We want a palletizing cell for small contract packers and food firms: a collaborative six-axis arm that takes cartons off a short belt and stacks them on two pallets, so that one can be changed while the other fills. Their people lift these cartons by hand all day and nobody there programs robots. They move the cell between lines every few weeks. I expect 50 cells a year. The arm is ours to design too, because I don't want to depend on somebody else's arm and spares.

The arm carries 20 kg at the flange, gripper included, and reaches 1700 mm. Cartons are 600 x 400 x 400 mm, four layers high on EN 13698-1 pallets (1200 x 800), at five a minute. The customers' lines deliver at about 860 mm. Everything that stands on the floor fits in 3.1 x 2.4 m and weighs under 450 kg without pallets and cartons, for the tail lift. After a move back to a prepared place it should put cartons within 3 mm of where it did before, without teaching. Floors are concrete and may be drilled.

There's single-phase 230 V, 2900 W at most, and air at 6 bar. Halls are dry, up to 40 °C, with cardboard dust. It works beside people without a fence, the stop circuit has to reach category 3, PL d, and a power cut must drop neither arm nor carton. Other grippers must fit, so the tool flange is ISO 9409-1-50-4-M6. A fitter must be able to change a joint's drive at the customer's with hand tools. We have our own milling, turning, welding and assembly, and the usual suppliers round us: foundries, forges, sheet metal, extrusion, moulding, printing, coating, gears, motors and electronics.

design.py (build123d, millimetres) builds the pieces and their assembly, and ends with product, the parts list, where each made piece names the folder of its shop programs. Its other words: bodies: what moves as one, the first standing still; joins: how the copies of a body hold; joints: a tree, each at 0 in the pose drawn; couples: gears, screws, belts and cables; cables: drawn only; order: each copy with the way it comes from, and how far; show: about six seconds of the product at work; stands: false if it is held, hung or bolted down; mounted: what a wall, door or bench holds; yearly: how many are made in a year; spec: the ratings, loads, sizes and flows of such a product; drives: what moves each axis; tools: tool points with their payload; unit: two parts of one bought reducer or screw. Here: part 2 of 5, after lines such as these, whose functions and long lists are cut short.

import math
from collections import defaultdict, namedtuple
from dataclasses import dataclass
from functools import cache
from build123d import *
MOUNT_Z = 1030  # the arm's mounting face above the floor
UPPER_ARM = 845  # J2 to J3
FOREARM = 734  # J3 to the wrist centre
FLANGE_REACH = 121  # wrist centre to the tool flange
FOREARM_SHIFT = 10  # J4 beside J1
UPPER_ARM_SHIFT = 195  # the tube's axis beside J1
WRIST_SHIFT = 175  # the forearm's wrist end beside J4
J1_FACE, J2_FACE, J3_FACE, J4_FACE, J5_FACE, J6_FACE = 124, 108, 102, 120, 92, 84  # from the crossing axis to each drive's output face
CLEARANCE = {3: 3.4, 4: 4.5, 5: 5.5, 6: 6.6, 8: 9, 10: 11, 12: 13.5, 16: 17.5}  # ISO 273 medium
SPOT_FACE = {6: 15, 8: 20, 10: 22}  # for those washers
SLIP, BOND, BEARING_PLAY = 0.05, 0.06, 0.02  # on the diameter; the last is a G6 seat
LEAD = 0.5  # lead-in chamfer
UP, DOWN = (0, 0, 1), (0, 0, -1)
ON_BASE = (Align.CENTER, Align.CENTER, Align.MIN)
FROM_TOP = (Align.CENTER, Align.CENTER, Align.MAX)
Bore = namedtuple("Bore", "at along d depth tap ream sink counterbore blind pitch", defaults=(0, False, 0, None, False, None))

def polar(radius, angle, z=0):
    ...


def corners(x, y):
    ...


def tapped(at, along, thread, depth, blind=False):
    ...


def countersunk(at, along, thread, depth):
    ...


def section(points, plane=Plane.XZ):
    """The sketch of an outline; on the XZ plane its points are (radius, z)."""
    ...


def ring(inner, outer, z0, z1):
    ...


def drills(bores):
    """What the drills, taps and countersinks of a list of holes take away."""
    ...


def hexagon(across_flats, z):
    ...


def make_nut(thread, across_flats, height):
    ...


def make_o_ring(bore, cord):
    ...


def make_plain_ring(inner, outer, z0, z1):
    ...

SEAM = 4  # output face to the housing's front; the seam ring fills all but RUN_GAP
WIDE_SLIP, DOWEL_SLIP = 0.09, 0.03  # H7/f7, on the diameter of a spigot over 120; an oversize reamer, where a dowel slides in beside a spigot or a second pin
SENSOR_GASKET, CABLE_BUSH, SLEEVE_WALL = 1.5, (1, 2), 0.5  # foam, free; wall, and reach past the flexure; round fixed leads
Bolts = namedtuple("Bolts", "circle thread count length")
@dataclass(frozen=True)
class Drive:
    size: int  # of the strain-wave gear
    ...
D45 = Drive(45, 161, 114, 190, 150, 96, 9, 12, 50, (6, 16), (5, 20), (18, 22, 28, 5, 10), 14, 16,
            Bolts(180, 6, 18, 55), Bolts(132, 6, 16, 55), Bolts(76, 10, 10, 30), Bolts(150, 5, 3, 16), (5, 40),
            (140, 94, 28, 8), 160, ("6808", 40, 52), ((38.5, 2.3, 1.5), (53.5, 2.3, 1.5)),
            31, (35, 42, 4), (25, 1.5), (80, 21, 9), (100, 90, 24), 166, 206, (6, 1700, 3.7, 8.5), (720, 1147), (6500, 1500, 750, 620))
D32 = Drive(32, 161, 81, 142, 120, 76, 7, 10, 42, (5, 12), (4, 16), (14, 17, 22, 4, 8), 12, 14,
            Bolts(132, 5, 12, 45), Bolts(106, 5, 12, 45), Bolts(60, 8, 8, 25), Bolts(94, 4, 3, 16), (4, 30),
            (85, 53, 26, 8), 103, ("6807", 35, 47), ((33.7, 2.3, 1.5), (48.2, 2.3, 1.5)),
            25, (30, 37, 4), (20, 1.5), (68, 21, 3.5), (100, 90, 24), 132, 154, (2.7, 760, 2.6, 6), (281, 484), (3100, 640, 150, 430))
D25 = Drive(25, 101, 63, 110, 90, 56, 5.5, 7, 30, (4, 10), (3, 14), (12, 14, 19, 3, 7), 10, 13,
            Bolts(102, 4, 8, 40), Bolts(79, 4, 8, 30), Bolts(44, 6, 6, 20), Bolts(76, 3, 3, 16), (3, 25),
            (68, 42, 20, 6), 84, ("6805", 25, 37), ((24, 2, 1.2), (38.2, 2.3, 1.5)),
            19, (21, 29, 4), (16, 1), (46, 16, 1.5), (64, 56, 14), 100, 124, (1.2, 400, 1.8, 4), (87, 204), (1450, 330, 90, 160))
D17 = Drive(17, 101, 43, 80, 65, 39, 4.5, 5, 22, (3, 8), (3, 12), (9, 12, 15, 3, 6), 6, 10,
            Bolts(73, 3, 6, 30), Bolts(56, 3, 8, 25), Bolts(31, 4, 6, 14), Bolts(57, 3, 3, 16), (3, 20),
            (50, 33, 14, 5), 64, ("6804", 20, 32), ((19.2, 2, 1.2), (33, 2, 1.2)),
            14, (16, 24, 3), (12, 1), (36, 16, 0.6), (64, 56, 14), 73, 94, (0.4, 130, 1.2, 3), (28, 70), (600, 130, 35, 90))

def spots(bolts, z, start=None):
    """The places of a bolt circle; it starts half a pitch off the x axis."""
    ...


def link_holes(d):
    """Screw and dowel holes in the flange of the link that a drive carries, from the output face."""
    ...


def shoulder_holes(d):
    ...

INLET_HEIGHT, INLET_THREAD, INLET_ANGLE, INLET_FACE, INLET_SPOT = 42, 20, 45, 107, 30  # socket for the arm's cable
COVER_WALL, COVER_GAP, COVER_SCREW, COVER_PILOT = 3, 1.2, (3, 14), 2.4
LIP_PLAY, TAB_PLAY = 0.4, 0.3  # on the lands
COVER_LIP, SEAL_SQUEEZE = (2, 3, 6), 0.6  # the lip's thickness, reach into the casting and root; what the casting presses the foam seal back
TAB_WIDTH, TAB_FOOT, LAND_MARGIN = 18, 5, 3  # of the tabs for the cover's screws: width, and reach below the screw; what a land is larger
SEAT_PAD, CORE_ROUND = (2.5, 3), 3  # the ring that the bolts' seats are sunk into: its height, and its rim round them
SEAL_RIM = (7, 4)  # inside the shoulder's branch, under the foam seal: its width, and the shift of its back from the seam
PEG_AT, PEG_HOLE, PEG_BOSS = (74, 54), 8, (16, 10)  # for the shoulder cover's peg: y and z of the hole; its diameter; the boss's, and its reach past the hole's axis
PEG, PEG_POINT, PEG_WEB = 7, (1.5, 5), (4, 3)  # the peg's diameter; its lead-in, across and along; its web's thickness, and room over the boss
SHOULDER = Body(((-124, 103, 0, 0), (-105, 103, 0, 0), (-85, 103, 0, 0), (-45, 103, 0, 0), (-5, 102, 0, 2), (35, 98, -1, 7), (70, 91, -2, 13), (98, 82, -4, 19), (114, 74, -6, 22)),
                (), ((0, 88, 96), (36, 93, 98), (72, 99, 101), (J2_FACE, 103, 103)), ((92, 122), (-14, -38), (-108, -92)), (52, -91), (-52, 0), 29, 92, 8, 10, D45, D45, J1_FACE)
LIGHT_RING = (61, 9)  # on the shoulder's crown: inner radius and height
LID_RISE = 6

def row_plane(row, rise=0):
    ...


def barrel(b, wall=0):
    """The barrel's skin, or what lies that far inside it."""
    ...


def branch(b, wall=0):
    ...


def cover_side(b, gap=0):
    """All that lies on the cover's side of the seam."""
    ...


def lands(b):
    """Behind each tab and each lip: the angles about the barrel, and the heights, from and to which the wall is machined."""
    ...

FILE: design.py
def land_pads(b, stock=0):
    return [Rot(0, 0, start) * Solid.revolve(ring(2 * (b.land - stock), 2 * b.rows[3][1], z0, z1).face(), end - start, Axis.Z) for start, end, z0, z1 in lands(b)]


def mouth_plane(b):
    """Where the cartridge of the barrel lies, or the flange of the shoulder."""
    return Plane((0, 0, -b.face), (1, 0, 0), UP if b is SHOULDER else DOWN)


def branch_plane(b):
    """The output face of the drive that carries the branch."""
    return Plane((0, b.branch[-1][0], 0), UP, (0, -1, 0))


def moved(plane, bores):
    return [b._replace(at=tuple(plane.from_local_coords(b.at)), along=tuple(plane.from_local_coords(b.along) - plane.origin)) for b in bores]


def cover_screw_planes(b):
    """Each lies on the skin, with z pointing outward."""
    angle, z = b.screws
    radius = min((row for row in b.rows), key=lambda row: abs(row[0] - z))[1]
    return [Plane(polar(radius, side * angle - 90, z), z_dir=polar(1, side * angle - 90)) for side in (-1, 1)]


def flanges_of(b):
    """Each flange that is bolted to a drive's output: its plane, with z into the casting, and that drive."""
    return [(branch_plane(b), b.carrier), *([(mouth_plane(b), b.drive)] if b is SHOULDER else [])]


def peg_hole():
    return Bore((0, PEG_AT[0], PEG_AT[1] + PEG_BOSS[0] / 2), DOWN, PEG_HOLE, PEG_BOSS[0])


def body_holes(b):
    holes = [hole._replace(depth=hole.depth + SEAT_PAD[0]) for plane, d in flanges_of(b) for hole in moved(plane, link_holes(d))]
    holes += [peg_hole()] if b is SHOULDER else moved(mouth_plane(b), shoulder_holes(b.drive))
    return holes + [countersunk(tuple(p.origin), tuple(-p.z_dir), COVER_SCREW[0], math.hypot(p.origin.X, p.origin.Y) - b.land) for p in cover_screw_planes(b)]


def seat_pad_section(d):
    height, rim = SEAT_PAD
    r = (d.link_bolts.circle + SPOT_FACE[d.link_bolts.thread]) / 2 + rim
    return [(0, d.link_flange - 1), (r + height + 1, d.link_flange - 1), (r, d.link_flange + height), (0, d.link_flange + height)]


def peg_boss_section(d):
    """From the branch's bolted face."""
    r, end = PEG_BOSS[0] / 2, J2_FACE - PEG_AT[0] + PEG_BOSS[1]
    return [(0, d.link_flange - 1), (r + CORE_ROUND + 1, d.link_flange - 1), (r, d.link_flange + CORE_ROUND), (r, end, CORE_ROUND), (0, end)]


def drive_bore_section(d, z_end):
    """What is bored for a cartridge: its clearance, the shoulder and the seat of its spigot."""
    bore, spigot = d.housing_bore / 2, d.spigot_d / 2
    return [(0, 0), (bore + LEAD, 0), (bore + LEAD, -SEAM), (bore, -SEAM - LEAD), (bore, d.z_seat), (spigot + LEAD, d.z_seat), (spigot, d.z_seat - LEAD), (spigot, z_end), (0, z_end)]


def pilot_section(d):
    r, deep = d.pilot_d / 2, d.link_flange + SEAT_PAD[0] + 1
    return [(0, -1), (r + LEAD + 1, -1), (r, LEAD), (r, deep), (0, deep)]


@cache
def body_skin(b):
    with BuildPart() as skin:
        add([barrel(b), branch(b)])
        flat = [edge for face in skin.faces().filter_by(GeomType.PLANE) for edge in face.edges()]
        fillet([edge for edge in skin.edges() if edge.is_closed and edge not in flat], b.blend)
    return skin.part


def cored_short(room, plane):
    """What lies behind a plane, with the cut edge rounded for the sand."""
    with BuildPart() as part:
        add(room)
        split(bisect_by=plane, keep=Keep.BOTTOM)
        fillet(part.faces().filter_by(GeomType.PLANE).sort_by(Axis(plane.origin, plane.z_dir))[-1].edges(), CORE_ROUND)
    return part.part


@cache
def body_room(b, stock=0):
    """What the core leaves hollow, short of the flanges, the pads and the cartridge's shoulder; stock is what it leaves on the lands."""
    d = b.drive
    z_floor = -b.face + (d.link_flange if b is SHOULDER else d.shoulder - d.z_seat)
    floor, flange = Plane((0, 0, z_floor), z_dir=DOWN), Plane((0, b.branch[-1][0] - b.carrier.link_flange, 0), z_dir=(0, 1, 0))
    with BuildPart() as room:
        add(cored_short(branch(b, b.wall), flange))
        if b is SHOULDER:  # its branch is wider than the cover, so the seal lies on a rim
            add(cover_side(b, -SEAL_RIM[1]), mode=Mode.SUBTRACT)
            fillet(room.faces().filter_by(GeomType.CYLINDER).sort_by(SortBy.AREA)[-1].edges().filter_by(GeomType.LINE, reverse=True), CORE_ROUND)
            add(cored_short(branch(b, b.wall + SEAL_RIM[0]), flange))
        else:
            with Locations(Plane(floor.origin, (0, -1, 0), UP)):
                Cylinder(b.rows[3][1], b.face, align=FROM_TOP, mode=Mode.SUBTRACT)
        add(cored_short(barrel(b, b.wall), floor))
        split(bisect_by=flange, keep=Keep.BOTTOM)
        for pad in land_pads(b, stock):
            add(pad, mode=Mode.SUBTRACT)
        for plane, drive in flanges_of(b):
            revolve(plane * section(seat_pad_section(drive)), Axis(plane.origin, plane.z_dir), mode=Mode.SUBTRACT)
        if b is SHOULDER:
            boss = branch_plane(b).shift_origin((0, J2_FACE, PEG_AT[1]))
            revolve(boss * section(peg_boss_section(b.carrier)), Axis(boss.origin, boss.z_dir), mode=Mode.SUBTRACT)
    return room.part


@cache
def make_body(b):
    d = b.drive
    with BuildPart() as body:
        add(body_skin(b))
        add(cover_side(b), mode=Mode.SUBTRACT)
        add(body_room(b), mode=Mode.SUBTRACT)
        mouth = pilot_section(d) if b is SHOULDER else drive_bore_section(d, d.z_seat - d.shoulder - 1)
        for plane, outline in ((mouth_plane(b), mouth), (branch_plane(b), pilot_section(b.carrier))):
            revolve(plane * section(outline), Axis(plane.origin, plane.z_dir), mode=Mode.SUBTRACT)
        for plane, drive in flanges_of(b):
            with Locations(plane), Locations(*spots(drive.link_bolts, drive.link_flange)):
                Cylinder(SPOT_FACE[drive.link_bolts.thread] / 2, SEAT_PAD[0] + 1, align=ON_BASE, mode=Mode.SUBTRACT)
        add(drills(body_holes(b)), mode=Mode.SUBTRACT)
    return body.part


@cache
def cover_lips(b):
    """They grow from the cover's wall, and reach across the seam onto the casting's lands."""
    (thick, reach, root), (z0, z1), across = COVER_LIP, b.lips, 4 * b.rows[0][1]
    with BuildPart() as lips:
        add(barrel(b, COVER_WALL - 1))
        add(cover_side(b, COVER_GAP + 1), mode=Mode.INTERSECT)
        Cylinder(b.land - LIP_PLAY, across)
        with Locations((0, 0, z0)):
            Box(across, across, z1 - z0, align=ON_BASE, mode=Mode.INTERSECT)
        Cylinder(b.land - LIP_PLAY - thick, across, mode=Mode.SUBTRACT)
        add(cover_side(b, -reach), mode=Mode.INTERSECT)
        add(cover_side(b, root), mode=Mode.SUBTRACT)
    return lips.part


def cover_peg(b):
    """The shoulder cover's screws lie far from its crown. This peg, on a web across the lid, bears on the side of its hole nearer the barrel's axis and holds that end against the seal."""
    (across, along), (thick, room), r = PEG_POINT, PEG_WEB, PEG / 2
    y, tip, foot = PEG_AT[0] - PEG_HOLE / 2 + r, PEG_AT[1] - PEG_BOSS[0] / 2, PEG_AT[1] + PEG_BOSS[0] / 2 + room
    crown, reach, rise, under = row_plane(b.rows[-1]), LIGHT_RING[0] - 1, LIGHT_RING[1] - 1, -2 * COVER_WALL
    lid = [tuple(crown.from_local_coords((0, *point)))[1:] for point in ((-reach, under), (-reach, rise), (0, rise + LID_RISE - 1), (reach, rise), (reach, under))]
    low, high = lid[0], lid[3]
    with BuildPart() as peg:
        revolve(Pos(0, y, 0) * section([(0, tip), (r - across, tip), (r, tip + along), (r, high[1]), (0, high[1])]), Axis((0, y, 0), UP))
        extrude(section([(y, foot), (y, high[1]), high, low], Plane.YZ), thick / 2, both=True)
        add(barrel(b, COVER_WALL - 1), mode=Mode.INTERSECT)
        extrude(section(lid, Plane.YZ), thick / 2, both=True)
    return peg.part


@cache
def make_body_cover(b):
    with BuildPart() as cover:
        add(barrel(b))
        add(barrel(b, COVER_WALL), mode=Mode.SUBTRACT)
        add(cover_side(b, COVER_GAP), mode=Mode.INTERSECT)
        add(cover_lips(b))
        for plane in cover_screw_planes(b):  # tabs that reach inside the casting
            skin, z = math.hypot(plane.origin.X, plane.origin.Y), plane.origin.Z
            inside, turn, low, high = b.land - TAB_PLAY, math.degrees(TAB_WIDTH / 2 / skin), z - TAB_FOOT, z + b.tab_root
            start = Plane((0, 0, 0), plane.z_dir, plane.z_dir.cross(Vector(UP))).rotated((0, 0, -turn))
            revolve(section([(inside - 7, low), (inside, low, 1), (inside, high), (skin - 1.8, high), (skin - 1.8, high + 9), (inside - 7, high + 5)], start), Axis.Z, 2 * turn)
            add(drills([Bore(tuple(plane.offset(b.land - skin).origin), tuple(-plane.z_dir), COVER_PILOT, 8)]), mode=Mode.SUBTRACT)
        if b is SHOULDER:  # the lid inside the light ring, a hole for the ring's lead, and the peg
            crown, (radius, height) = row_plane(b.rows[-1]), LIGHT_RING
            with BuildSketch(Plane(crown.origin, crown.x_dir, -crown.y_dir)):
                with BuildLine():
                    Polyline((0, height + LID_RISE), (0, -1), (radius, -1), (radius, height))
                    TangentArc((0, height + LID_RISE), (radius, height), tangent=(1, 0))
                make_face()
            revolve(axis=Axis(crown.origin, crown.z_dir))
            revolve(crown * section([(0, -COVER_WALL - 1), (radius - COVER_WALL, -COVER_WALL - 1), (radius - COVER_WALL, height - 2.5), (0, height + 1)]), Axis(crown.origin, crown.z_dir), mode=Mode.SUBTRACT)
            add(drills(moved(crown, [Bore((0, -radius - 3, 0), DOWN, 3, COVER_WALL + 1)])), mode=Mode.SUBTRACT)
            add(cover_peg(b))
    return cover.part


@cache
def make_cover_sealant(b):
    """A foam bead that is cured on the cover's edge and comes off with it; the casting squeezes it by a third."""
    with BuildPart() as bead:
        add(barrel(b))
        add(barrel(b, COVER_WALL), mode=Mode.SUBTRACT)
        add(cover_side(b, -SEAL_SQUEEZE), mode=Mode.INTERSECT)
        add(cover_side(b, COVER_GAP), mode=Mode.SUBTRACT)
    return bead.part


@cache
def make_shoulder_light():
    (radius, height), outer = LIGHT_RING, SHOULDER.rows[-1][1]
    with BuildPart() as light:
        revolve(section([(radius + 0.2, 0), (outer, 0), (outer - 3, height - 2), (outer - 7, height), (radius + 0.2, height)]), Axis.Z)
    return light.part


# ---------------------------------------------------------------- housings of J2, J3 and J5
# A barrel along z round its cartridge, a domed cap behind it, and a branch along x with the socket for a tube.
CAP_SPIGOT, CAP_PLAY, CAP_SCREW_DEPTH, CAP_SCREW_ANGLES = 18, 0.3, 6.5, (60, 180, 300)
CAP_CORD, CAP_GROOVE = 3, (11, 4, 2.4)  # the O-ring lies inboard of the screws: its groove's place, width, and depth under the seat
SOCKET_SCREW, SOCKET_SCREW_SPREAD = (6, 14), 16  # a pair on each side of the socket
COLLAR_SEAM = (1.5, 2, 3)


@dataclass(frozen=True)
class Housing:
    drive: Drive
    barrel: tuple  # (radius, z) from the seam to the cap
    cap: tuple  # (radius, z) from there: two on its flank, the edge between bevel and crown, and the crown's middle
    wall: float
    branch_z: float
    branch: tuple  # (radius, x) from the barrel's axis to the socket's mouth
    blend: float
    socket: tuple  # diameter, depth
    window: tuple  # diameter and z of the harness's way into the branch

    z_cap = property(lambda h: h.barrel[-1][1])
    cap_seat = property(lambda h: 2 * (h.barrel[-1][0] - h.wall + 1))
    reach = property(lambda h: h.branch[-1][1])


TUBE_D, TUBE_BORE, TUBE_SOCKET = 116, 100, (114, 45)
J2_HOUSING = Housing(D45, ((103, -SEAM), (105, -60), (105, -120), (101, -172)), ((94, -200), (83, -228), (71, -240), (0, -248)), 7,
                     J2_FACE - UPPER_ARM_SHIFT, ((70, 0), (68, 90), (66, 140), (63, 180)), 12, TUBE_SOCKET, (28, -120))
J3_HOUSING = Housing(D32, ((77, -SEAM), (80, -50), (80, -110), (76, -158)), ((70, -180), (60, -201), (51, -209), (0, -215)), 6,
                     J3_FACE + FOREARM_SHIFT - UPPER_ARM_SHIFT, ((64, 0), (64, 60), (64, 100), (63, 140)), 8, TUBE_SOCKET, (30, -106))
J5_HOUSING = Housing(D25, ((62, -SEAM), (66, -45), (66, -95), (62, -142)), ((57, -164), (48, -188), (41, -195), (0, -200)), 5,
                     J5_FACE - WRIST_SHIFT, ((51, 0), (50, 50), (47, 85), (43, 110)), 6, (72, 28), (26, -88))


def turned_skin(points, plane=Plane.XZ):
    """The sketch between a smooth outline of (radius, height) and the axis."""
    with BuildSketch(plane) as sketch:
        with BuildLine():
            Spline(*points)
            Polyline(points[-1], (0, points[-1][1]), (0, points[0][1]), points[0])
        make_face()
    return sketch.sketch


def branch_axis(h):
    return Plane((0, 0, h.branch_z), DOWN, (1, 0, 0))


@cache
def housing_barrel(h):
    with BuildPart() as part:
        revolve(turned_skin(h.barrel, Plane((0, 0, 0), (-1, 0, 0), (0, 1, 0))), Axis.Z)
    return part.part


@cache
def housing_skin(h):
    axis = branch_axis(h)
    with BuildPart() as skin:
        add(housing_barrel(h))
        revolve(axis * turned_skin(h.branch), Axis(axis.origin, axis.z_dir))
        fillet([e for e in skin.edges() if e.geom_type == GeomType.BSPLINE and e.bounding_box().size.Y > 1], h.blend)
    return skin.part


@cache
def housing_room(h):
    """What the core leaves hollow: the rear of the barrel, the branch, and the window between them."""
    d, axis, socket = h.drive, branch_axis(h), h.socket[0] / 2
    inner, z_ring = h.cap_seat / 2 - 1.5, d.z_seat - d.shoulder
    with BuildPart() as room:
        revolve(axis * section([(0, 0), (h.branch[0][0] - h.wall - 2, 0), (h.branch[1][0] - h.wall - 1, h.branch[1][1]), (socket - 4, h.reach - h.socket[1] - 6), (socket - 4, h.reach), (0, h.reach)]), Axis(axis.origin, axis.z_dir))
        add(housing_barrel(h), mode=Mode.SUBTRACT)
        revolve(section([(0, z_ring), (inner + 3, z_ring, 2), (inner + 3, h.z_cap + CAP_SPIGOT + 16), (inner, h.z_cap + CAP_SPIGOT + 4), (inner, h.z_cap), (0, h.z_cap)]), Axis.Z)
        with Locations(Plane((0, 0, h.window[1]), z_dir=(1, 0, 0)).offset(inner - 10)):
            Cylinder(h.window[0] / 2, h.wall + 22, align=ON_BASE)
    return room.part


def socket_section(diameter, depth, mouth):
    r = diameter / 2
    return [(0, mouth + 1), (r + 2, mouth + 1), (r, mouth - 1), (r, mouth - depth - 0.5), (0, mouth - depth - 0.5)]


def cap_seat_section(h):
    r = h.cap_seat / 2
    return [(0, h.z_cap - 1), (r + 2, h.z_cap - 1), (r, h.z_cap + 1), (r, h.z_cap + CAP_SPIGOT + 1), (0, h.z_cap + CAP_SPIGOT + 1)]


def radius_at(points, height):
    curve = Edge.make_spline([Vector(r, h) for r, h in points])
    return min(curve.positions([k / 400 for k in range(401)]), key=lambda p: abs(p.Y - height)).X


def socket_screw_planes(radius, z):
    """About a socket's axis; each lies on the skin, with z pointing outward."""
    return [Plane(polar(radius, side + turn, z), z_dir=polar(1, side + turn)) for side in (0, 180) for turn in (-SOCKET_SCREW_SPREAD, SOCKET_SCREW_SPREAD)]


@cache
def housing_screw_planes(h):
    """Those of the socket, and those of the cap."""
    x, z, axis = h.reach - h.socket[1] / 2, h.z_cap + CAP_SCREW_DEPTH, branch_axis(h)
    return ([Plane(axis.location * p.location) for p in socket_screw_planes(round(radius_at(h.branch, x), 1), x)],
            [Plane(polar(round(radius_at(h.barrel, z), 1), angle, z), z_dir=polar(1, angle)) for angle in CAP_SCREW_ANGLES])


def collar_seam(h):
    """Its diameter at the bottom, and where it starts along the branch."""
    x = h.reach - h.socket[1] + COLLAR_SEAM[2]
    return round(2 * (radius_at(h.branch, x) - COLLAR_SEAM[1]), 1), x


def housing_holes(h):
    socket, cap = housing_screw_planes(h)
    return [*shoulder_holes(h.drive), *(countersunk(tuple(p.origin), tuple(-p.z_dir), SOCKET_SCREW[0], 12) for p in socket),
            *(countersunk(tuple(p.origin), tuple(-p.z_dir), COVER_SCREW[0], 9) for p in cap)]


@cache
def make_housing(h):
    d, axis, (seam_d, seam_x) = h.drive, branch_axis(h), collar_seam(h)
    with BuildPart() as housing:
        add(housing_skin(h))
        add(housing_room(h), mode=Mode.SUBTRACT)
        revolve(section(drive_bore_section(d, d.z_seat - d.shoulder - 1)), Axis.Z, mode=Mode.SUBTRACT)
        revolve(section(cap_seat_section(h)), Axis.Z, mode=Mode.SUBTRACT)
        revolve(axis * section(socket_section(*h.socket, h.reach)), Axis(axis.origin, axis.z_dir), mode=Mode.SUBTRACT)
        revolve(axis * ring(seam_d, seam_d + 6, seam_x, seam_x + COLLAR_SEAM[0]), Axis(axis.origin, axis.z_dir), mode=Mode.SUBTRACT)
        add(drills(housing_holes(h)), mode=Mode.SUBTRACT)
    return housing.part


@cache
def make_housing_cap(h):
    outer = [h.barrel[-1], *h.cap]
    inner = [(max(r - COVER_WALL, 0), z + COVER_WALL * k / len(h.cap)) for k, (r, z) in enumerate(outer)]
    spigot, z, groove = h.cap_seat / 2 - CAP_PLAY, h.z_cap, h.cap_seat / 2 - CAP_GROOVE[2]
    near, far, screws, hole = z + CAP_GROOVE[0], z + CAP_GROOVE[0] + CAP_GROOVE[1], housing_screw_planes(h)[1], COVER_SCREW[1] + 1.5
    with BuildPart() as cap:
        with BuildSketch(Plane.XZ):
            with BuildLine():
                ThreePointArc(*outer[:3])
                Line(*outer[2:4])
                TangentArc(outer[-1], outer[3], tangent=(1, 0))
                Line(outer[-1], inner[-1])
                TangentArc(inner[-1], inner[3], tangent=(1, 0))
                Polyline(*inner[1:4])
                Polyline(inner[1], (spigot - 7, z - 4), (spigot - 7, z + CAP_SPIGOT), (spigot - 1, z + CAP_SPIGOT), (spigot, z + CAP_SPIGOT - 1), (spigot, far),
                         (groove, far), (groove, near), (spigot, near), (spigot, z), outer[0])
            make_face()
        revolve(axis=Axis.Z)
        with Locations(*(plane.offset(-hole - 3) for plane in screws)):
            Cylinder(4.5, hole - h.wall, align=ON_BASE)  # bosses that keep the screw holes blind
        add(drills([Bore(tuple(plane.origin), tuple(-plane.z_dir), COVER_PILOT, hole, blind=True) for plane in screws]), mode=Mode.SUBTRACT)
    return cap.part


def cap_seal_bore(h):
    return math.floor(h.cap_seat - 2 * CAP_GROOVE[2])


def make_cap_seal(h):
    return make_o_ring(cap_seal_bore(h), CAP_CORD)


# ---------------------------------------------------------------- upper arm tube, drawn from the axis of J2
TUBE_ENDS = (J2_HOUSING.reach, UPPER_ARM - J3_HOUSING.reach)


def upper_tube_section():
    (z0, z1), r, spigot, deep = TUBE_ENDS, TUBE_D / 2, (TUBE_SOCKET[0] - SLIP) / 2, TUBE_SOCKET[1] + 0.5
    return [(TUBE_BORE / 2, z1 + deep), (spigot, z1 + deep, 1), (spigot, z1 - 1), (r, z1 - 2), (r, z0 + 2), (spigot, z0 + 1), (spigot, z0 - deep, 1), (TUBE_BORE / 2, z0 - deep)]


def spigot_holes(radius, wall, z, shift=0, sides=(90, 270)):
    """Tapped holes for a socket's screws, a pair on each side."""
    return [tapped(tuple(Vector(polar(radius, a, z)) + (0, shift, 0)), polar(-1, a), SOCKET_SCREW[0], wall) for side in sides for a in (side - SOCKET_SCREW_SPREAD, side + SOCKET_SCREW_SPREAD)]


def upper_tube_holes():
    (z0, z1), (d, deep) = TUBE_ENDS, TUBE_SOCKET
    return [hole for z in (z0 - deep / 2, z1 + deep / 2) for hole in spigot_holes(d / 2, (d - TUBE_BORE) / 2, z)]


@cache
def make_upper_tube():
    with BuildPart() as tube:
        revolve(section(upper_tube_section()), Axis.Z)
        add(drills(upper_tube_holes()), mode=Mode.SUBTRACT)
    return tube.part


# ---------------------------------------------------------------- forearm, drawn from the axis of J3, and its hub, drawn from the output face of J4
HUB_END, HUB_R, HUB_SOCKET = 196, (61, 57), (100, 54)
HUB_LEDGE_D, HUB_DOWEL = 76, (4, 12)  # a dowel in the ledge under the spigot clocks the forearm
HUB_SCREW_Z = HUB_END - 14  # under the conduit's strap
FOREARM_END = FOREARM - J5_HOUSING.reach
FOREARM_ROWS = ((HUB_END, 55, 0), (240, 53, 10), (290, 50, 36), (340, 47, 69), (390, 45, 103), (440, 43, 134), (490, 41, 159), (528, 40, 171), (562, 39, WRIST_SHIFT))  # z, radius, y; straight from there
FOREARM_WALL, SPIGOT_WALL = 6, 8


def hub_dowel_spot(z):
    return ((HUB_SOCKET[0] - SPIGOT_WALL) / 2, 0, z)


def forearm_hub_section(d=D25):
    length, socket, floor = HUB_END - J4_FACE, HUB_SOCKET[0] / 2, d.link_flange
    ledge = length - HUB_SOCKET[1] - 0.5
    return [(socket, length, 1), (HUB_R[1], length, LEAD), (HUB_R[1], length - 28), (HUB_R[0], 0, LEAD), (d.pilot_d / 2, 0, LEAD), (d.pilot_d / 2, floor, LEAD),
            (HUB_LEDGE_D / 2, floor), (HUB_LEDGE_D / 2, ledge, LEAD), (socket, ledge)]


def hub_screw_planes():
    return [Plane(Rot(0, 0, turn) * p.location) for turn in (0, 90) for p in socket_screw_planes(HUB_R[1], HUB_SCREW_Z - J4_FACE)]


def forearm_hub_holes():
    dowel_hole = Bore(hub_dowel_spot(HUB_END - J4_FACE - HUB_SOCKET[1] - 0.5), DOWN, HUB_DOWEL[0], HUB_DOWEL[1] / 2 + 1, ream=True, blind=True)
    return [*link_holes(D25), dowel_hole, *(countersunk(tuple(p.origin), tuple(-p.z_dir), SOCKET_SCREW[0], 11) for p in hub_screw_planes())]


@cache
def make_forearm_hub():
    with BuildPart() as hub:
        revolve(section(forearm_hub_section()), Axis.Z)
        add(drills(forearm_hub_holes()), mode=Mode.SUBTRACT)
    return hub.part


def forearm_spigots():
    """Each end: the plane of its shoulder, facing outward, and the socket that it slides into."""
    return ((Plane((0, 0, HUB_END), (1, 0, 0), DOWN), HUB_SOCKET), (Plane((0, WRIST_SHIFT, FOREARM_END), (1, 0, 0), UP), J5_HOUSING.socket))


def forearm_loft(rows):
    return Solid.make_loft([Wire.make_circle(radius, Plane((0, y, z), (0, 1, 0), UP)) for z, radius, y in rows])


@cache
def forearm_room(past=1):
    bores = [d / 2 - SPIGOT_WALL for _, (d, _) in forearm_spigots()]
    with BuildPart() as room:
        add(forearm_loft([(HUB_END, bores[0], 0), *((z, r - FOREARM_WALL, y) for z, r, y in FOREARM_ROWS[1:]), (FOREARM_END, bores[1], WRIST_SHIFT)]))
        for (plane, (_, deep)), bore in zip(forearm_spigots(), bores):
            with Locations(Plane(plane.origin, (0, 1, 0), plane.z_dir)):
                Cylinder(bore, deep + past, align=ON_BASE)
    return room.part


def forearm_holes():
    (root, root_deep), (tip, tip_deep) = HUB_SOCKET, J5_HOUSING.socket
    return [Bore(hub_dowel_spot(HUB_END - root_deep), UP, HUB_DOWEL[0] + DOWEL_SLIP, HUB_DOWEL[1] / 2 + 1, ream=True, blind=True),
            *spigot_holes(root / 2, SPIGOT_WALL, HUB_SCREW_Z, sides=range(0, 360, 90)), *spigot_holes(tip / 2, SPIGOT_WALL, FOREARM_END + tip_deep / 2, WRIST_SHIFT)]


@cache
def forearm_skin():
    z, radius, y = FOREARM_ROWS[-1]
    with BuildPart() as skin:
        add(forearm_loft(FOREARM_ROWS))
        with Locations(Plane((0, y, z), (0, 1, 0), UP)):
            Cylinder(radius, FOREARM_END - z, align=ON_BASE)
    return skin.part


@cache
def make_forearm():
    with BuildPart() as arm:
        add(forearm_skin())
        for plane, (d, deep) in forearm_spigots():
            revolve(plane * section([(0, 0), ((d - SLIP) / 2, 0), ((d - SLIP) / 2, deep, 1), (0, deep)]), Axis(plane.origin, plane.z_dir))
        add(forearm_room(), mode=Mode.SUBTRACT)
        add(drills(forearm_holes()), mode=Mode.SUBTRACT)
    return arm.part


# ---------------------------------------------------------------- tool flange, drawn from the output face of J6
FLANGE_D, FLANGE_ROOM, FLANGE_BODY, LIGHT_SEAT = 88, 68, 25, (80, 11)
TOOL_BOLTS, TOOL_RECESS, TOOL_DOWEL = Bolts(50, 6, 4, 25), (31.5, 6), 6  # ISO 9409-1-50-4-M6
PLATE_BOLTS, PLATE_DOWEL = Bolts(76, 4, 6, 12), (4, 10)
SOCKET_ANGLES, SOCKET_Z = (75, 105), 18  # two M8 sockets
LIGHT_LEAD_Z, LIGHT_LEAD = 8, (2.5, 6)  # its sleeve's bore and length
TOOL_FACE = FLANGE_REACH - J6_FACE
TOOL_RIM = (63, 6)  # the standard's rim, on which some grippers centre: diameter, height
TOOL_STEP = TOOL_FACE - TOOL_RIM[1]  # the plate's screws are sunk into this face, so that a gripper's collar passes them


def flange_body_section(d=D17):
    room, r, (seat, step) = FLANGE_ROOM / 2, FLANGE_D / 2, LIGHT_SEAT
    return [(room, FLANGE_BODY, LEAD), (r, FLANGE_BODY, 0.3), (r, step), (seat / 2, step), (seat / 2, 0, LEAD), (d.pilot_d / 2, 0, LEAD), (d.pilot_d / 2, d.link_flange, LEAD), (room, d.link_flange)]

def flange_body_holes():
    return [*link_holes(D17), *(tapped(at, DOWN, PLATE_BOLTS.thread, 9, blind=True) for at in spots(PLATE_BOLTS, FLANGE_BODY)),
            Bore((PLATE_BOLTS.circle / 2, 0, FLANGE_BODY), DOWN, PLATE_DOWEL[0], PLATE_DOWEL[1] / 2 + 1, ream=True, blind=True),
            *(Bore(polar(FLANGE_D / 2, a, SOCKET_Z), polar(-1, a), 7, (FLANGE_D - FLANGE_ROOM) / 2, tap=8, pitch=1) for a in SOCKET_ANGLES),
            Bore((-LIGHT_SEAT[0] / 2, 0, LIGHT_LEAD_Z), (1, 0, 0), LIGHT_LEAD[0] + 2 * SLEEVE_WALL, LIGHT_LEAD[1])]  # for the light ring's lead


@cache
def make_flange_body():
    with BuildPart() as body:
        revolve(section(flange_body_section()), Axis.Z)
        add(drills(flange_body_holes()), mode=Mode.SUBTRACT)
    return body.part


def tool_plate_section():
    recess, r, pilot = TOOL_RECESS[0] / 2, FLANGE_D / 2, (FLANGE_ROOM - SLIP) / 2
    return [(0, TOOL_FACE - TOOL_RECESS[1]), (recess, TOOL_FACE - TOOL_RECESS[1]), (recess, TOOL_FACE, LEAD), (TOOL_RIM[0] / 2, TOOL_FACE, LEAD), (TOOL_RIM[0] / 2, TOOL_STEP), (r, TOOL_STEP, LEAD), (r, FLANGE_BODY, 0.3), (pilot, FLANGE_BODY), (pilot, FLANGE_BODY - 2, LEAD), (0, FLANGE_BODY - 2)]


def tool_plate_holes():
    deep, behind = TOOL_FACE - FLANGE_BODY, TOOL_STEP - FLANGE_BODY
    return [*(tapped(at, DOWN, TOOL_BOLTS.thread, deep + 2) for at in spots(TOOL_BOLTS, TOOL_FACE)), Bore((TOOL_BOLTS.circle / 2, 0, TOOL_FACE), DOWN, TOOL_DOWEL, deep + 2, ream=True),
            *(countersunk(at, DOWN, PLATE_BOLTS.thread, behind) for at in spots(PLATE_BOLTS, TOOL_STEP)),
            Bore((PLATE_BOLTS.circle / 2, 0, TOOL_STEP), DOWN, PLATE_DOWEL[0] + DOWEL_SLIP, behind, ream=True)]


@cache
def make_tool_plate():
    with BuildPart() as plate:
        revolve(section(tool_plate_section()), Axis.Z)
        add(drills(tool_plate_holes()), mode=Mode.SUBTRACT)
    return plate.part


def make_flange_light():
    return make_plain_ring(LIGHT_SEAT[0] + BOND, FLANGE_D + 2, 0.5, LIGHT_SEAT[1])


def make_tool_board():
    return make_plain_ring(42, FLANGE_ROOM - 6, D17.link_flange, D17.link_flange + 2.5)


@cache
def make_panel_socket(thread, shank, across, height):
    with BuildPart() as socket:
        Cylinder(thread / 2, shank, align=FROM_TOP)
        extrude(hexagon(across, 0), 3)
        Cylinder(thread / 2, height, align=ON_BASE)
        with Locations((0, 0, height)):
            Cylinder(thread / 2 - 1.2, height - 2, align=FROM_TOP, mode=Mode.SUBTRACT)
    return socket.part


@cache
def make_arm_plug():
    with BuildPart() as plug:
        revolve(section([(0, 12), (INLET_THREAD / 2 + 0.05, 12), (INLET_THREAD / 2 + 0.05, 4), (13.5, 4, 1), (13.5, 20), (12, 21), (12, 56), (9, 66), (0, 66)]), Axis.Z)
    return plug.part


# ---------------------------------------------------------------- vacuum gripper, drawn from the tool flange with z toward the carton
GRIPPER_TURN = -45  # its long side, from the flange's dowel
SPIDER_HUB, LEG_D, LEG_SPREAD, LEG_KNEE = (84, 24), 28, 66, 115
CARRIER_Z, CARRIER_T, CARRIER_ARM, CARRIER_PAD = 180, 8, 30, 46
LEG_SOCKET, LEG_SOCKET_HOLE = (34, 20, 3), 8.4  # outside, height, floor
CUP_PITCH, CUP_D, CUP_HEIGHT = (155, 145), 62, 40
G_EIGHTH = (9.73, 0.907)  # G1/8
MANIFOLD, FITTING_HEIGHT = (36, 44), 24
CUP_SPOTS = [(k * CUP_PITCH[0], side * CUP_PITCH[1]) for side in (-1, 1) for k in (-1, 0, 1)]
LEG_END = CARRIER_Z - LEG_SOCKET[2]
GRIPPER_HEIGHT = CARRIER_Z + CARRIER_T + CUP_HEIGHT


INSERT_LENGTH, SPIDER_FLANGE, SLEEVE_D, PRINT_PLAY = 12, 14, 9, 0.3
SLEEVE_PRESS, SLEEVE_SHORT = 0.1, 0.2  # the washers squeeze the nylon by the latter before they meet the sleeves
LEG_INSERT, LEG_SCREW = (12, 1.5, 15, 11), (8, 25)  # self-tapping: thread, pitch, length, pilot hole; it bears on the leg socket's floor, so the screw's 12 N m stay out of the nylon


def spider_holes():
    """Reamed after sintering, for the sleeves and the flange's dowel."""
    return [*(Bore(at, UP, SLEEVE_D, SPIDER_FLANGE, ream=True) for at in spots(TOOL_BOLTS, 0, 0)), Bore(polar(TOOL_BOLTS.circle / 2, -GRIPPER_TURN), UP, TOOL_DOWEL, 8, ream=True, blind=True)]


@cache
def make_gripper_spider():
    reach, (hub_d, hub_h) = LEG_SPREAD * math.sqrt(2), SPIDER_HUB
    with BuildPart() as spider:
        revolve(section([(0, -4), (TOOL_RECESS[0] / 2 - PRINT_PLAY, -4, LEAD), (TOOL_RECESS[0] / 2 - PRINT_PLAY, 0), (hub_d / 2, 0, 1), (hub_d / 2, hub_h, 4), (0, hub_h)]), Axis.Z)
        for angle in range(45, 360, 90):
            with BuildLine() as path:
                Line(polar(reach, angle, LEG_END), polar(reach, angle, LEG_KNEE))
                TangentArc(polar(reach, angle, LEG_KNEE), polar(25, angle, 15), tangent=DOWN)
            with BuildSketch(Plane(polar(reach, angle, LEG_END))):
                Circle(LEG_D / 2)
            sweep(path=path.wire())
        with Locations(*spots(TOOL_BOLTS, SPIDER_FLANGE, 0)):
            Cylinder(6.5, hub_h + 10 - SPIDER_FLANGE, align=ON_BASE, mode=Mode.SUBTRACT)  # for washer and screw head
        add(drills(spider_holes()), mode=Mode.SUBTRACT)
        add(drills([Bore((x, y, LEG_END), DOWN, LEG_INSERT[3], LEG_INSERT[2] + 2, blind=True) for x, y in corners(LEG_SPREAD, LEG_SPREAD)]), mode=Mode.SUBTRACT)
        add(drills([Bore((0, 0, hub_h), DOWN, 10.4, INSERT_LENGTH + 4, counterbore=(11 - SLIP, INSERT_LENGTH), blind=True)]), mode=Mode.SUBTRACT)  # for the manifold's insert
    return spider.part


@cache
def make_sleeve():
    r, length = (SLEEVE_D + SLEEVE_PRESS) / 2, SPIDER_FLANGE - SLEEVE_SHORT
    with BuildPart() as sleeve:
        revolve(section([(CLEARANCE[TOOL_BOLTS.thread] / 2, 0), (r, 0, 0.3), (r, length), (CLEARANCE[TOOL_BOLTS.thread] / 2, length)]), Axis.Z)
    return sleeve.part


def leg_socket_section():
    outside, height, floor = LEG_SOCKET
    return [(LEG_D / 2 + PRINT_PLAY, height, LEAD), (outside / 2, height, 1), (outside / 2, 0, LEAD), (LEG_SOCKET_HOLE / 2, 0), (LEG_SOCKET_HOLE / 2, floor), (LEG_D / 2 + PRINT_PLAY, floor)]


@cache
def make_leg_socket():
    with BuildPart() as socket:
        revolve(section(leg_socket_section()), Axis.Z)
    return socket.part


def carrier_outline():
    with BuildSketch() as sketch:
        RectangleRounded(2 * LEG_SPREAD + LEG_SOCKET[0] + 4, 2 * LEG_SPREAD + LEG_SOCKET[0] + 4, LEG_SOCKET[0] / 2 + 2)
        for x, y in CUP_SPOTS:
            root = Vector(math.copysign(LEG_SPREAD, x) if x else 0, math.copysign(LEG_SPREAD, y))
            SlotCenterPoint((root + Vector(x, y)) / 2, (x, y), CARRIER_ARM)
        with Locations(*CUP_SPOTS):
            Circle(CARRIER_PAD / 2)
            Circle(10.5 / 2, mode=Mode.SUBTRACT)
        RectangleRounded(2 * LEG_SPREAD - CARRIER_ARM, 2 * LEG_SPREAD - CARRIER_ARM, 16, mode=Mode.SUBTRACT)
        with Locations(*corners(LEG_SPREAD, LEG_SPREAD)):
            Circle(CLEARANCE[8] / 2, mode=Mode.SUBTRACT)
    return sketch.sketch


@cache
def make_cup_carrier():
    with BuildPart() as carrier:
        extrude(carrier_outline(), CARRIER_T)
    return carrier.part


@cache
def make_bellows_cup():
    r, h, stem = CUP_D / 2, CUP_HEIGHT, G_EIGHTH[0] / 2
    with BuildPart() as cup:
        revolve(section([(2.5, -CARRIER_T - 7), (stem, -CARRIER_T - 7), (stem, 0), (11, 0), (11, 6), (17, 9), (r, 17), (r, 19), (17, 26), (17, 29), (r, h - 1.5), (r, h), (r - 2, h),
                         (14.5, 30), (14.5, 25), (r - 4, 18), (15, 11), (2.5, 11)]), Axis.Z)
    return cup.part


@cache
def make_cup_fitting():
    with BuildPart() as fitting:
        extrude(hexagon(14, 0), 12)
        Cylinder(6, FITTING_HEIGHT, align=ON_BASE)
        revolve(section([(0, 0), (G_EIGHTH[0] / 2, 0), (G_EIGHTH[0] / 2, 8.5), (2, 8.5), (2, 12), (3, 12), (3, FITTING_HEIGHT), (0, FITTING_HEIGHT)]), Axis.Z, mode=Mode.SUBTRACT)
    return fitting.part


PORT_ANGLES, PORT_Z, PORT_REACH = (195, 270, 345, 165, 90, 15), 32, 26  # in the order of the cups


@cache
def make_manifold():
    d, height = MANIFOLD
    with BuildPart() as manifold:
        revolve(section([(0, -11), (5, -11, LEAD), (5, 0), (d / 2 - 4, 0), (d / 2 - 4, 18), (d / 2, 20), (d / 2, height, 2), (7, height), (7, height + 10), (4, height + 10), (4, 26), (0, 26)]), Axis.Z)
        for angle in PORT_ANGLES:
            with Locations(Plane(polar(PORT_REACH, angle, PORT_Z), z_dir=polar(1, angle))):
                Cylinder(4.5, 10, align=FROM_TOP)
                Cylinder(1.5, PORT_REACH - 2, align=FROM_TOP, mode=Mode.SUBTRACT)
    return manifold.part


# ---------------------------------------------------------------- conduit holders
CONDUIT_D, STRAP, SADDLE = 30, (18, 2), (28, 4)  # strap: width, thickness; saddle: width, thickness under the strap
HOLDER_RING, LATCH = CONDUIT_D + 14, (5, 80, -120)  # the latch that shuts the ring: thickness, the angle that it spans and that at which it starts


@cache
def make_holder_strap(link_r):
    width, thick = STRAP
    with BuildPart() as strap:
        with BuildSketch():
            for grow, mode in ((thick, Mode.ADD), (0, Mode.SUBTRACT)):
                lean, small = math.degrees(math.acos(1 - SADDLE[1] / (link_r + SADDLE[1] - SADDLE[0] / 2))), SADDLE[0] / 2 + grow
                nose = Vector(link_r + SADDLE[1] - SADDLE[0] / 2, 0)
                with BuildLine():
                    round_link = ThreePointArc(polar(link_r + grow, lean), (-link_r - grow, 0), polar(link_r + grow, -lean))
                    round_saddle = ThreePointArc(nose + polar(small, lean), nose + (small, 0), nose + polar(small, -lean))
                    Line(round_link @ 0, round_saddle @ 0)
                    Line(round_link @ 1, round_saddle @ 1)
                make_face(mode=mode)
        extrude(amount=width / 2, both=True)
        with Locations(Plane(polar(link_r + 1, 70), UP, polar(1, 70))):
            Box(width + 2, 14, 6, align=ON_BASE)  # buckle
    return strap.part


@cache
def make_conduit_holder(link_r, reach, fixed=False):
    """A saddle with a slot for the strap, and on it a ring for the conduit, at reach along x. The conduit slides in it, but a fixed one grips its corrugation."""
    width = STRAP[0]
    with BuildPart() as holder:
        with Locations(((link_r + reach) / 2 - 10, 0, 0)):
            Box(reach - link_r - 10, SADDLE[0] - 4, width + 8)
        with Locations((reach, 0, 0)):
            Cylinder(HOLDER_RING / 2, width + 10)
            Cylinder(CONDUIT_D / 2 + (0 if fixed else 1.5), width + 10, mode=Mode.SUBTRACT)
        Cylinder(link_r, width + 10, mode=Mode.SUBTRACT)
        add(make_holder_strap(link_r), mode=Mode.SUBTRACT)
    return holder.part


@cache
def make_holder_latch(reach):
    (thick, span, start), r, half = LATCH, HOLDER_RING / 2, STRAP[0] / 2 + 1
    with BuildPart() as latch:
        profile = Plane((reach, 0, 0), polar(1, start), polar(1, start - 90))
        revolve(section([(r, -half), (r + thick, -half, 2), (r + thick, half, 2), (r, half)], profile), Axis((reach, 0, 0), UP), span)
    return latch.part


# ---------------------------------------------------------------- bent sheet
# A panel lies in its own plane, underside at z = 0, outline anticlockwise; a flange hangs on one of its edges, and a positive angle folds it up.
Panel = namedtuple("Panel", "outline holes flanges", defaults=((), ()))
Flange = namedtuple("Flange", "start end angle radius panel")


def panel_sketch(panel):
    """Corners with a third number are rounded by it; a hole is (x, y, diameter) or (x, y, width, height, corner radius)."""
    with BuildSketch() as sketch:
        Polygon(*[p[:2] for p in panel.outline], align=None)
        for x, y, radius in (p for p in panel.outline if len(p) > 2):
            fillet(sketch.vertices().sort_by_distance((x, y, 0))[0], radius)
        for x, y, *size in panel.holes:
            with Locations((x, y)):
                Circle(size[0] / 2, mode=Mode.SUBTRACT) if len(size) == 1 else RectangleRounded(*size, mode=Mode.SUBTRACT)
    return sketch.sketch


def flange_edge(flange):
    """The plane at a flange's root: x along the edge, y out of the panel."""
    return Plane((*flange.end, 0), Vector(*flange.start) - Vector(*flange.end), UP).location


def flange_place(flange, t):
    """Where a flange's own panel lies after bending."""
    axis = t + flange.radius if flange.angle > 0 else -flange.radius
    return flange_edge(flange) * Pos(0, 0, axis) * Rot(flange.angle, 0, 0) * Pos(0, 0, -axis)


def folded(panel, t, place=Location()):
    """The flats and bends of a panel and of all that hangs on it."""
    solids = [place * Solid.extrude(panel_sketch(panel).face(), (0, 0, t))]
    for flange in panel.flanges:
        length, axis = math.dist(flange.start, flange.end), t + flange.radius if flange.angle > 0 else -flange.radius
        cut = Face(Wire.make_polygon([(0, 0, 0), (length, 0, 0), (length, 0, t), (0, 0, t)]))
        solids.append(place * flange_edge(flange) * Solid.revolve(cut, abs(flange.angle), Axis((0, 0, axis), (math.copysign(1, flange.angle), 0, 0))))
        solids += folded(flange.panel, t, place * flange_place(flange, t))
    return solids


def strip(length, width, holes=(), flanges=(), corner=0):
    ends = [(length, width, corner), (0, width, corner)] if corner else [(length, width), (0, width)]
    return Panel([(0, 0), (length, 0), *ends], holes, flanges)


def rounded_panel(size, radius, holes=()):
    return Panel([(*p, radius) for p in corners(size[0] / 2, size[1] / 2)], holes)


# ---------------------------------------------------------------- floor frame
PALLET = (800, 1200, 144)  # EN 13698-1
PALLET_X, PALLET_Y, BAY_PLAY = 880, 22, 10  # middle of a bay; room on each side of the pallet
RAIL_T, RAIL_BEND, RAIL_LENGTH, RAIL_WIDTH, RAIL_HEIGHT, RAIL_FRONT = 6, 8, 1400, 100, 56, -662
FLARE_ANGLE, FLARE_LENGTH = 25, 108
ANCHOR_X, ANCHOR_FIRST, ANCHOR_PITCH = 56, 90, 300
ANCHORS = range(ANCHOR_FIRST, RAIL_LENGTH, ANCHOR_PITCH)
DOCK_ANCHOR_Y = RAIL_FRONT + ANCHORS[3]  # beside each foot, an anchor goes through docking plate and inner rail
RAIL_STOP_BOLTS = (75, 105)  # from the back end: they hold the pallet sensor
FOOT_X, FOOT_Y = 240, 360
DOCK_T, DOCK_X, DOCK_Y = 8, (200, 454), (270, 470)
DOCK_BOLT, DOCK_BOLT_X, DOCK_BOLT_Y = 8, 426, 410
CROSSBAR, CROSSBAR_Y, CROSSBAR_BOLT, CLAMP_BOLT_X = (600, 60), 425, 8, 25
CROSSBAR_BOLT_X, CROSSBAR_TOP = (FOOT_X - CLAMP_BOLT_X, FOOT_X + CLAMP_BOLT_X), RAIL_T + 2 * DOCK_T
CLAMP_WIDTH, CLAMP_T, CLAMP_NOSE, CLAMP_SLOT = 90, 15, 22, 25  # the nose reaches past the foot's spindle
CLAMP_HEEL, CLAMP_RELIEF, FOOT_PAD = 10, 3, 40  # ahead of its heel, the clamp stands clear of the crossbar; the pad that it holds down
LOCATOR_D, LOCATOR_FOOT, LOCATOR_SEAT = 48, 60, (FOOT_PAD + 0.4, 8)
INNER_RAIL_X, OUTER_RAIL_X = PALLET_X - PALLET[0] / 2 - BAY_PLAY, PALLET_X + PALLET[0] / 2 + BAY_PLAY
RAIL_ROOT = RAIL_T + RAIL_BEND


def rail_panel(inner=False):
    """x runs away from the pallet, y from the flared tip."""
    anchors = (ANCHORS[0], -DOCK_ANCHOR_Y - RAIL_FRONT, *ANCHORS[2:]) if inner else ANCHORS
    root, heel, high = RAIL_ROOT, FLARE_LENGTH + 14, RAIL_HEIGHT - RAIL_ROOT
    length, tip = RAIL_LENGTH - heel, FLARE_LENGTH * math.sin(math.radians(FLARE_ANGLE))
    flare = Panel([(0, 0), (high, 0), (high, FLARE_LENGTH - 45, 20), (high - 18, FLARE_LENGTH, 8), (-7, FLARE_LENGTH, 3), (-7, 14)])
    upright = Panel([(-12, 0), (0, 0), (length, 0), (length, high, 6), (-12, high)], [(length - y, high - 16, CLEARANCE[8]) for y in RAIL_STOP_BOLTS],
                    [Flange((-12, high), (-12, 0), FLARE_ANGLE, RAIL_BEND, flare)])
    return Panel([(tip, 0, 6), (RAIL_WIDTH, 0, 25), (RAIL_WIDTH, RAIL_LENGTH, 6), (root, RAIL_LENGTH), (root, heel), (root + 4, heel), (root + 4, heel - 55)],
                 [(ANCHOR_X, y, CLEARANCE[10]) for y in anchors], [Flange((root, RAIL_LENGTH), (root, heel), 90, RAIL_BEND, upright)])


def inner_rail_holes(hand=1):
    return [countersunk((hand * (INNER_RAIL_X - DOCK_BOLT_X), end * DOCK_BOLT_Y - RAIL_FRONT, 0), UP, DOCK_BOLT, RAIL_T) for end in (-1, 1)]


@cache
def make_rail(hand, inner):
    with BuildPart() as rail:
        add(folded(rail_panel(inner), RAIL_T))
        if hand < 0:
            mirror(about=Plane.YZ, mode=Mode.REPLACE)
        if inner:
            add(drills(inner_rail_holes(hand)), mode=Mode.SUBTRACT)
    return rail.part


def dock_panel():
    (x0, x1), (y0, y1) = DOCK_X, DOCK_Y
    return Panel([(x0, y0 + 50, 20), (x0 + 90, y0, 60), (x1, y0, 6), (x1, y1, 6), (x0, y1, 6)],
                 [(DOCK_BOLT_X, DOCK_BOLT_Y, DOCK_BOLT + 2), (FOOT_X, FOOT_Y, LOCATOR_D + 0.4), (INNER_RAIL_X - ANCHOR_X, DOCK_ANCHOR_Y, CLEARANCE[10] + 1)])


def dock_holes():
    return [tapped((x, CROSSBAR_Y, DOCK_T), DOWN, CROSSBAR_BOLT, DOCK_T) for x in CROSSBAR_BOLT_X]


@cache
def make_docking_plate():
    with BuildPart() as plate:
        extrude(panel_sketch(dock_panel()), DOCK_T)
        add(drills(dock_holes()), mode=Mode.SUBTRACT)
    return plate.part


def crossbar_panel():
    """It ties the two guides together, under the heels of two clamps."""
    return rounded_panel(CROSSBAR, 6, [(side * x, 0, CROSSBAR_BOLT + 2) for side in (-1, 1) for x in CROSSBAR_BOLT_X])


@cache
def make_crossbar():
    with BuildPart() as bar:
        extrude(panel_sketch(crossbar_panel()), DOCK_T)
    return bar.part


def foot_clamp_panel():
    """About its bolts; y runs toward the foot."""
    half, heel, foot, slot = CLAMP_WIDTH / 2, -CROSSBAR[1] / 2, CROSSBAR_Y - FOOT_Y, CLAMP_SLOT / 2
    end = [(half, heel, 4), (half, foot + CLAMP_NOSE, 8), (slot, foot + CLAMP_NOSE, 3), (slot, foot - slot, 8)]
    return Panel(end + [(-x, y, r) for x, y, r in end[::-1]], [(side * CLAMP_BOLT_X, 0, CROSSBAR_BOLT + 2) for side in (-1, 1)])


@cache
def make_foot_clamp():
    """A strap clamp, without which the arm would turn and tip the cabinet. It rocks on its heel until its nose meets the pad, however thick the plates are:
    two bolts at 10 N m press that pad down with 3.5 kN, and the four feet then hold 1470 N m of yaw."""
    with BuildPart() as clamp:
        extrude(panel_sketch(foot_clamp_panel()), CLAMP_T)
        with Locations((0, CLAMP_HEEL - CROSSBAR[1] / 2, 0)):
            Box(2 * CLAMP_WIDTH, 2 * CLAMP_WIDTH, CLAMP_RELIEF, align=(Align.CENTER, Align.MIN, Align.MIN), mode=Mode.SUBTRACT)
    return clamp.part


def locator_section():
    top, r, seat = RAIL_T + DOCK_T, LOCATOR_D / 2, LOCATOR_SEAT[0] / 2
    return [(0, top - LOCATOR_SEAT[1]), (seat, top - LOCATOR_SEAT[1]), (seat, top, 1.5), (r, top, LEAD), (r, RAIL_T), (LOCATOR_FOOT / 2 - 1, RAIL_T, LEAD), (LOCATOR_FOOT / 2 - 1, 0, LEAD), (0, 0)]


@cache
def make_locator():
    with BuildPart() as locator:
        revolve(section(locator_section()), Axis.Z)
    return locator.part


@cache
def make_hex_bolt(thread, length, across_flats, height):
    with BuildPart() as bolt:
        add(make_nut(thread, across_flats, height))
        revolve(section([(0, -length), (thread / 2, -length, 0.6), (thread / 2, height), (0, height)]), Axis.Z)
    return bolt.part


PALLET_SENSOR = (50, 16, 24)  # it is also the pallet's back stop


def pallet_sensor_holes():
    return [tapped((x, 0, 0), UP, 8, 14) for x in (-15, 15)]


@cache
def make_pallet_sensor():
    with BuildPart() as sensor:
        Box(PALLET_SENSOR[0], PALLET_SENSOR[2], PALLET_SENSOR[1] + 24, align=ON_BASE)
        add(drills([hole._replace(blind=True) for hole in pallet_sensor_holes()]), mode=Mode.SUBTRACT)
    return sensor.part


# ---------------------------------------------------------------- chassis
CABINET, CORNER_R = (590, 830), 100
PLINTH_Z, SHELL_Z, DECK_Z, DECK_T = 100, 264, 812, 8
DECK_TOP = DECK_Z + DECK_T
FLOOR_Z, FLOOR_T, FLOOR_PLATE = 152, 10, (540, 820)
FLOOR_TOP = FLOOR_Z + FLOOR_T
BOX_TUBE, BEAM_TUBE, TUBE_WALL, TUBE_CORNER = 60, (50, 100), 6, 12
POST_X, POST_Y, GIRDER_X, BEAM_Y, BEAM_LENGTH = 235, 335, 90, 385, 380
RISER, ARM_PLATE_T, ARM_PLATE_HOLE, GUSSET = (170, 8), 25, 120, (110, 16, 10)  # gusset: foot, head, thickness
GUSSET_ANGLES, BOSS_D, CASTOR_TRAIL, DECK_SCREW_DEPTH = (45, 135, 225, 315), 40, 30, 22
CASTOR_X, CASTOR_Y, CASTOR_BOLTS, CASTOR_HEIGHT, WHEEL = 178, 245, (30, 40), 146, (100, 36)
SKIN_SCREW_X, HEADER_SCREW, SILL_SCREW = (-150, 0, 150), (272, 180), (260, 200)
HOOD_SCREW_X, HOOD_SCREW_Y, CONSOLE_SCREWS = 259, (-275, 0, 275), (120, (-352, -374))
CONTROLLER, CONTROLLER_X, CONTROLLER_TAB = (287, 490, 390), -70, (100, 257)
BACKPLATE_X, BACKPLATE_WIDTH, BACKPLATE_SCREW_Y = 120, 400, (-150, 150)
FAN, FAN_X, FAN_Y, FAN_BOLTS = (92, 25), 203, -150, 82.5
OUTLET, OUTLET_AT = 80, (0, -210)
ARM_CABLE, ARM_CABLE_WAY, HOSE_D, SMALL_WAY = 14, 32, 8, 14  # the plug of the arm's cable, 27 across, passes its holes
DECK_WAYS = ((0, 140, ARM_CABLE_WAY), (170, -220, 40), (30, 195, SMALL_WAY), (-170, -220, 40))  # for the arm's cable, the console's cables and the vacuum hose
GLANDS = ((-60, 325), (0, 325), (60, 325))  # mains, conveyor, pallet sensors
AIR_X, AIR_Y, AIR_Z = 172, (108, 38, -32), 290  # the ports of regulator, ejector and vacuum filter
AIR_GLANDS, EXHAUST = ((AIR_X, 154), (AIR_X, AIR_Y[0])), (AIR_X, AIR_Y[1])  # supply, and the regulator's drain; the ejector blows out under the floor
GLAND_THREAD, GLAND_HEIGHT = (20, 1.5), 27
TWIN_CABLES = ((8, 9), (-8, 6))  # place in the grommet and diameter of the console's cables
EARTH_SCREW, EARTH_STUD = (230, -60), (282, 100)  # in the floor plate; in the top of door and side panel
EARTH_LUG, EARTH_STUD_LENGTH = (22, 1.5), 10  # reach, thickness


def floor_plate_panel():
    return rounded_panel(FLOOR_PLATE, 85, [(FAN_X, FAN_Y, FAN[0] - 6)])


def castor_bolts():
    return [(x + dx, y + dy) for x, y in corners(CASTOR_X, CASTOR_Y) for dx, dy in corners(*CASTOR_BOLTS)]


def floor_plate_holes():
    taps = [(8, castor_bolts()), (6, [*corners(*SILL_SCREW), EARTH_SCREW]), (6, [(CONTROLLER_X + x, y) for x, y in controller_tabs()]),
            (6, [(BACKPLATE_X + 22, y) for y in BACKPLATE_SCREW_Y]), (4, [(FAN_X + x, FAN_Y + y) for x, y in corners(FAN_BOLTS / 2, FAN_BOLTS / 2)])]
    gland, pitch = GLAND_THREAD
    return [*(tapped((x, y, FLOOR_T), DOWN, thread, FLOOR_T) for thread, places in taps for x, y in places), *(Bore((x, y, FLOOR_T), DOWN, gland - pitch, FLOOR_T, tap=gland, pitch=pitch) for x, y in (*GLANDS, *AIR_GLANDS, EXHAUST))]


def controller_tabs():
    return [(x, y) for x in (-20, CONTROLLER_TAB[0]) for y in (-CONTROLLER_TAB[1], CONTROLLER_TAB[1])]


@cache
def make_floor_plate():
    with BuildPart() as plate:
        extrude(panel_sketch(floor_plate_panel()), FLOOR_T)
        add(drills(floor_plate_holes()), mode=Mode.SUBTRACT)
    return plate.part


def box_section(width, height):
    with BuildSketch() as sketch:
        RectangleRounded(width, height, TUBE_CORNER)
        RectangleRounded(width - 2 * TUBE_WALL, height - 2 * TUBE_WALL, TUBE_CORNER - TUBE_WALL, mode=Mode.SUBTRACT)
    return sketch.sketch


def vent(width, length):
    return Bore((width / 2, 0, length / 2), (-1, 0, 0), 6, TUBE_WALL)


POST_LENGTH, CROSS_LENGTH, GIRDER_LENGTH = DECK_Z - FLOOR_TOP, 2 * POST_X - BOX_TUBE, 2 * POST_Y - BOX_TUBE
BOX_TUBES = {  # section, length along z, holes
    "post": ((BOX_TUBE, BOX_TUBE), POST_LENGTH, [vent(BOX_TUBE, POST_LENGTH)]),
    "cross member": ((BOX_TUBE, BOX_TUBE), CROSS_LENGTH, [vent(BOX_TUBE, CROSS_LENGTH)]),
    "girder": ((BOX_TUBE, BOX_TUBE), GIRDER_LENGTH, [tapped((0, BOX_TUBE / 2, GIRDER_LENGTH / 2 + y), (0, -1, 0), 6, TUBE_WALL) for y in BACKPLATE_SCREW_Y]),
    "end beam": (BEAM_TUBE, BEAM_LENGTH, [tapped((0, BEAM_TUBE[1] / 2, BEAM_LENGTH / 2 + x), (0, -1, 0), 6, TUBE_WALL) for x in SKIN_SCREW_X]),
}


@cache
def make_box_tube(kind):
    size, length, holes = BOX_TUBES[kind]
    with BuildPart() as tube:
        extrude(box_section(*size), length)
        add(drills(holes), mode=Mode.SUBTRACT)
    return tube.part


def foot_boss_holes():
    return [tapped((0, 0, 0), UP, 24, FLOOR_Z - PLINTH_Z)]


@cache
def make_foot_boss():
    with BuildPart() as boss:
        Cylinder(BOSS_D / 2, FLOOR_Z - PLINTH_Z, align=ON_BASE)
        add(drills(foot_boss_holes()), mode=Mode.SUBTRACT)
    return boss.part


FOOT_LENGTH = 125  # it winds up by 21, which leaves the pad 7 over the docking plates when the cabinet stands on its castors
PAD_HEIGHT, FOOT_HEXAGON = LOCATOR_SEAT[1] + DOCK_T + CLAMP_RELIEF, (38, 10)  # from the locator's floor to the clamp's nose; where the spanner goes, and its length


@cache
def make_levelling_foot():
    with BuildPart() as foot:
        revolve(section([(0, 0), (FOOT_PAD / 2, 0, 1.5), (FOOT_PAD / 2, PAD_HEIGHT), (12, PAD_HEIGHT), (12, FOOT_LENGTH, 1), (0, FOOT_LENGTH)]), Axis.Z)
        extrude(hexagon(27, FOOT_HEXAGON[0]), FOOT_HEXAGON[1])
    return foot.part


@cache
def make_castor_fork():
    """From its plate down; the wheel trails along y."""
    drop, trail = CASTOR_HEIGHT - WHEEL[0] / 2, CASTOR_TRAIL
    with BuildPart() as fork:
        with BuildSketch():
            RectangleRounded(2 * CASTOR_BOLTS[0] + 24, 2 * CASTOR_BOLTS[1] + 24, 8)
            with Locations(*corners(*CASTOR_BOLTS)):
                Circle(CLEARANCE[8] / 2, mode=Mode.SUBTRACT)
        extrude(amount=-4)
        Cylinder(32, 26, align=FROM_TOP)
        for x in (-WHEEL[1] / 2 - 4, WHEEL[1] / 2 + 1):
            extrude(section([(-20, -24), (22, -24), (trail + 14, -drop - 14, 6), (trail - 14, -drop - 14, 6)], Plane.YZ.offset(x)), 3, dir=(1, 0, 0))
        with Locations(Plane((0, trail, -drop), z_dir=(1, 0, 0))):
            Cylinder(6, WHEEL[1] + 24)
    return fork.part


@cache
def make_castor_wheel():
    r, half = WHEEL[0] / 2, WHEEL[1] / 2
    with BuildPart() as wheel:
        revolve(section([(6.05, -half), (14, -half), (16, 8 - half), (r - 12, 8 - half), (r - 10, -half), (r, -half, 4), (r, half, 4), (r - 10, half), (r - 12, half - 8), (16, half - 8), (14, half), (6.05, half)]), Axis.Z)
    return wheel.part


def deck_panel():
    return rounded_panel(CABINET, CORNER_R, [(0, 0, ARM_PLATE_HOLE), *DECK_WAYS, (*OUTLET_AT, OUTLET)])  # the board of J1 comes out through the middle


def deck_screws():
    return [(x, end * (CABINET[1] / 2 - DECK_SCREW_DEPTH)) for end in (-1, 1) for x in SKIN_SCREW_X] + corners(*HEADER_SCREW)


def hood_screws():
    return [(side * HOOD_SCREW_X, y) for side in (-1, 1) for y in HOOD_SCREW_Y]


def console_screws():
    return [(side * CONSOLE_SCREWS[0], y) for side in (-1, 1) for y in CONSOLE_SCREWS[1]]


def deck_holes():
    return [*(countersunk((x, y, DECK_T), DOWN, 5, DECK_T) for x, y in deck_screws()), *(tapped((x, y, DECK_T), DOWN, 5, DECK_T) for x, y in hood_screws()),
            *(tapped((x, y, DECK_T), DOWN, 6, DECK_T) for x, y in console_screws())]


@cache
def make_deck():
    with BuildPart() as deck:
        extrude(panel_sketch(deck_panel()), DECK_T)
        add(drills(deck_holes()), mode=Mode.SUBTRACT)
    return deck.part


RISER_LENGTH = MOUNT_Z - ARM_PLATE_T - DECK_TOP


def make_riser():
    return make_plain_ring(RISER[0] - 2 * RISER[1], RISER[0], 0, RISER_LENGTH)
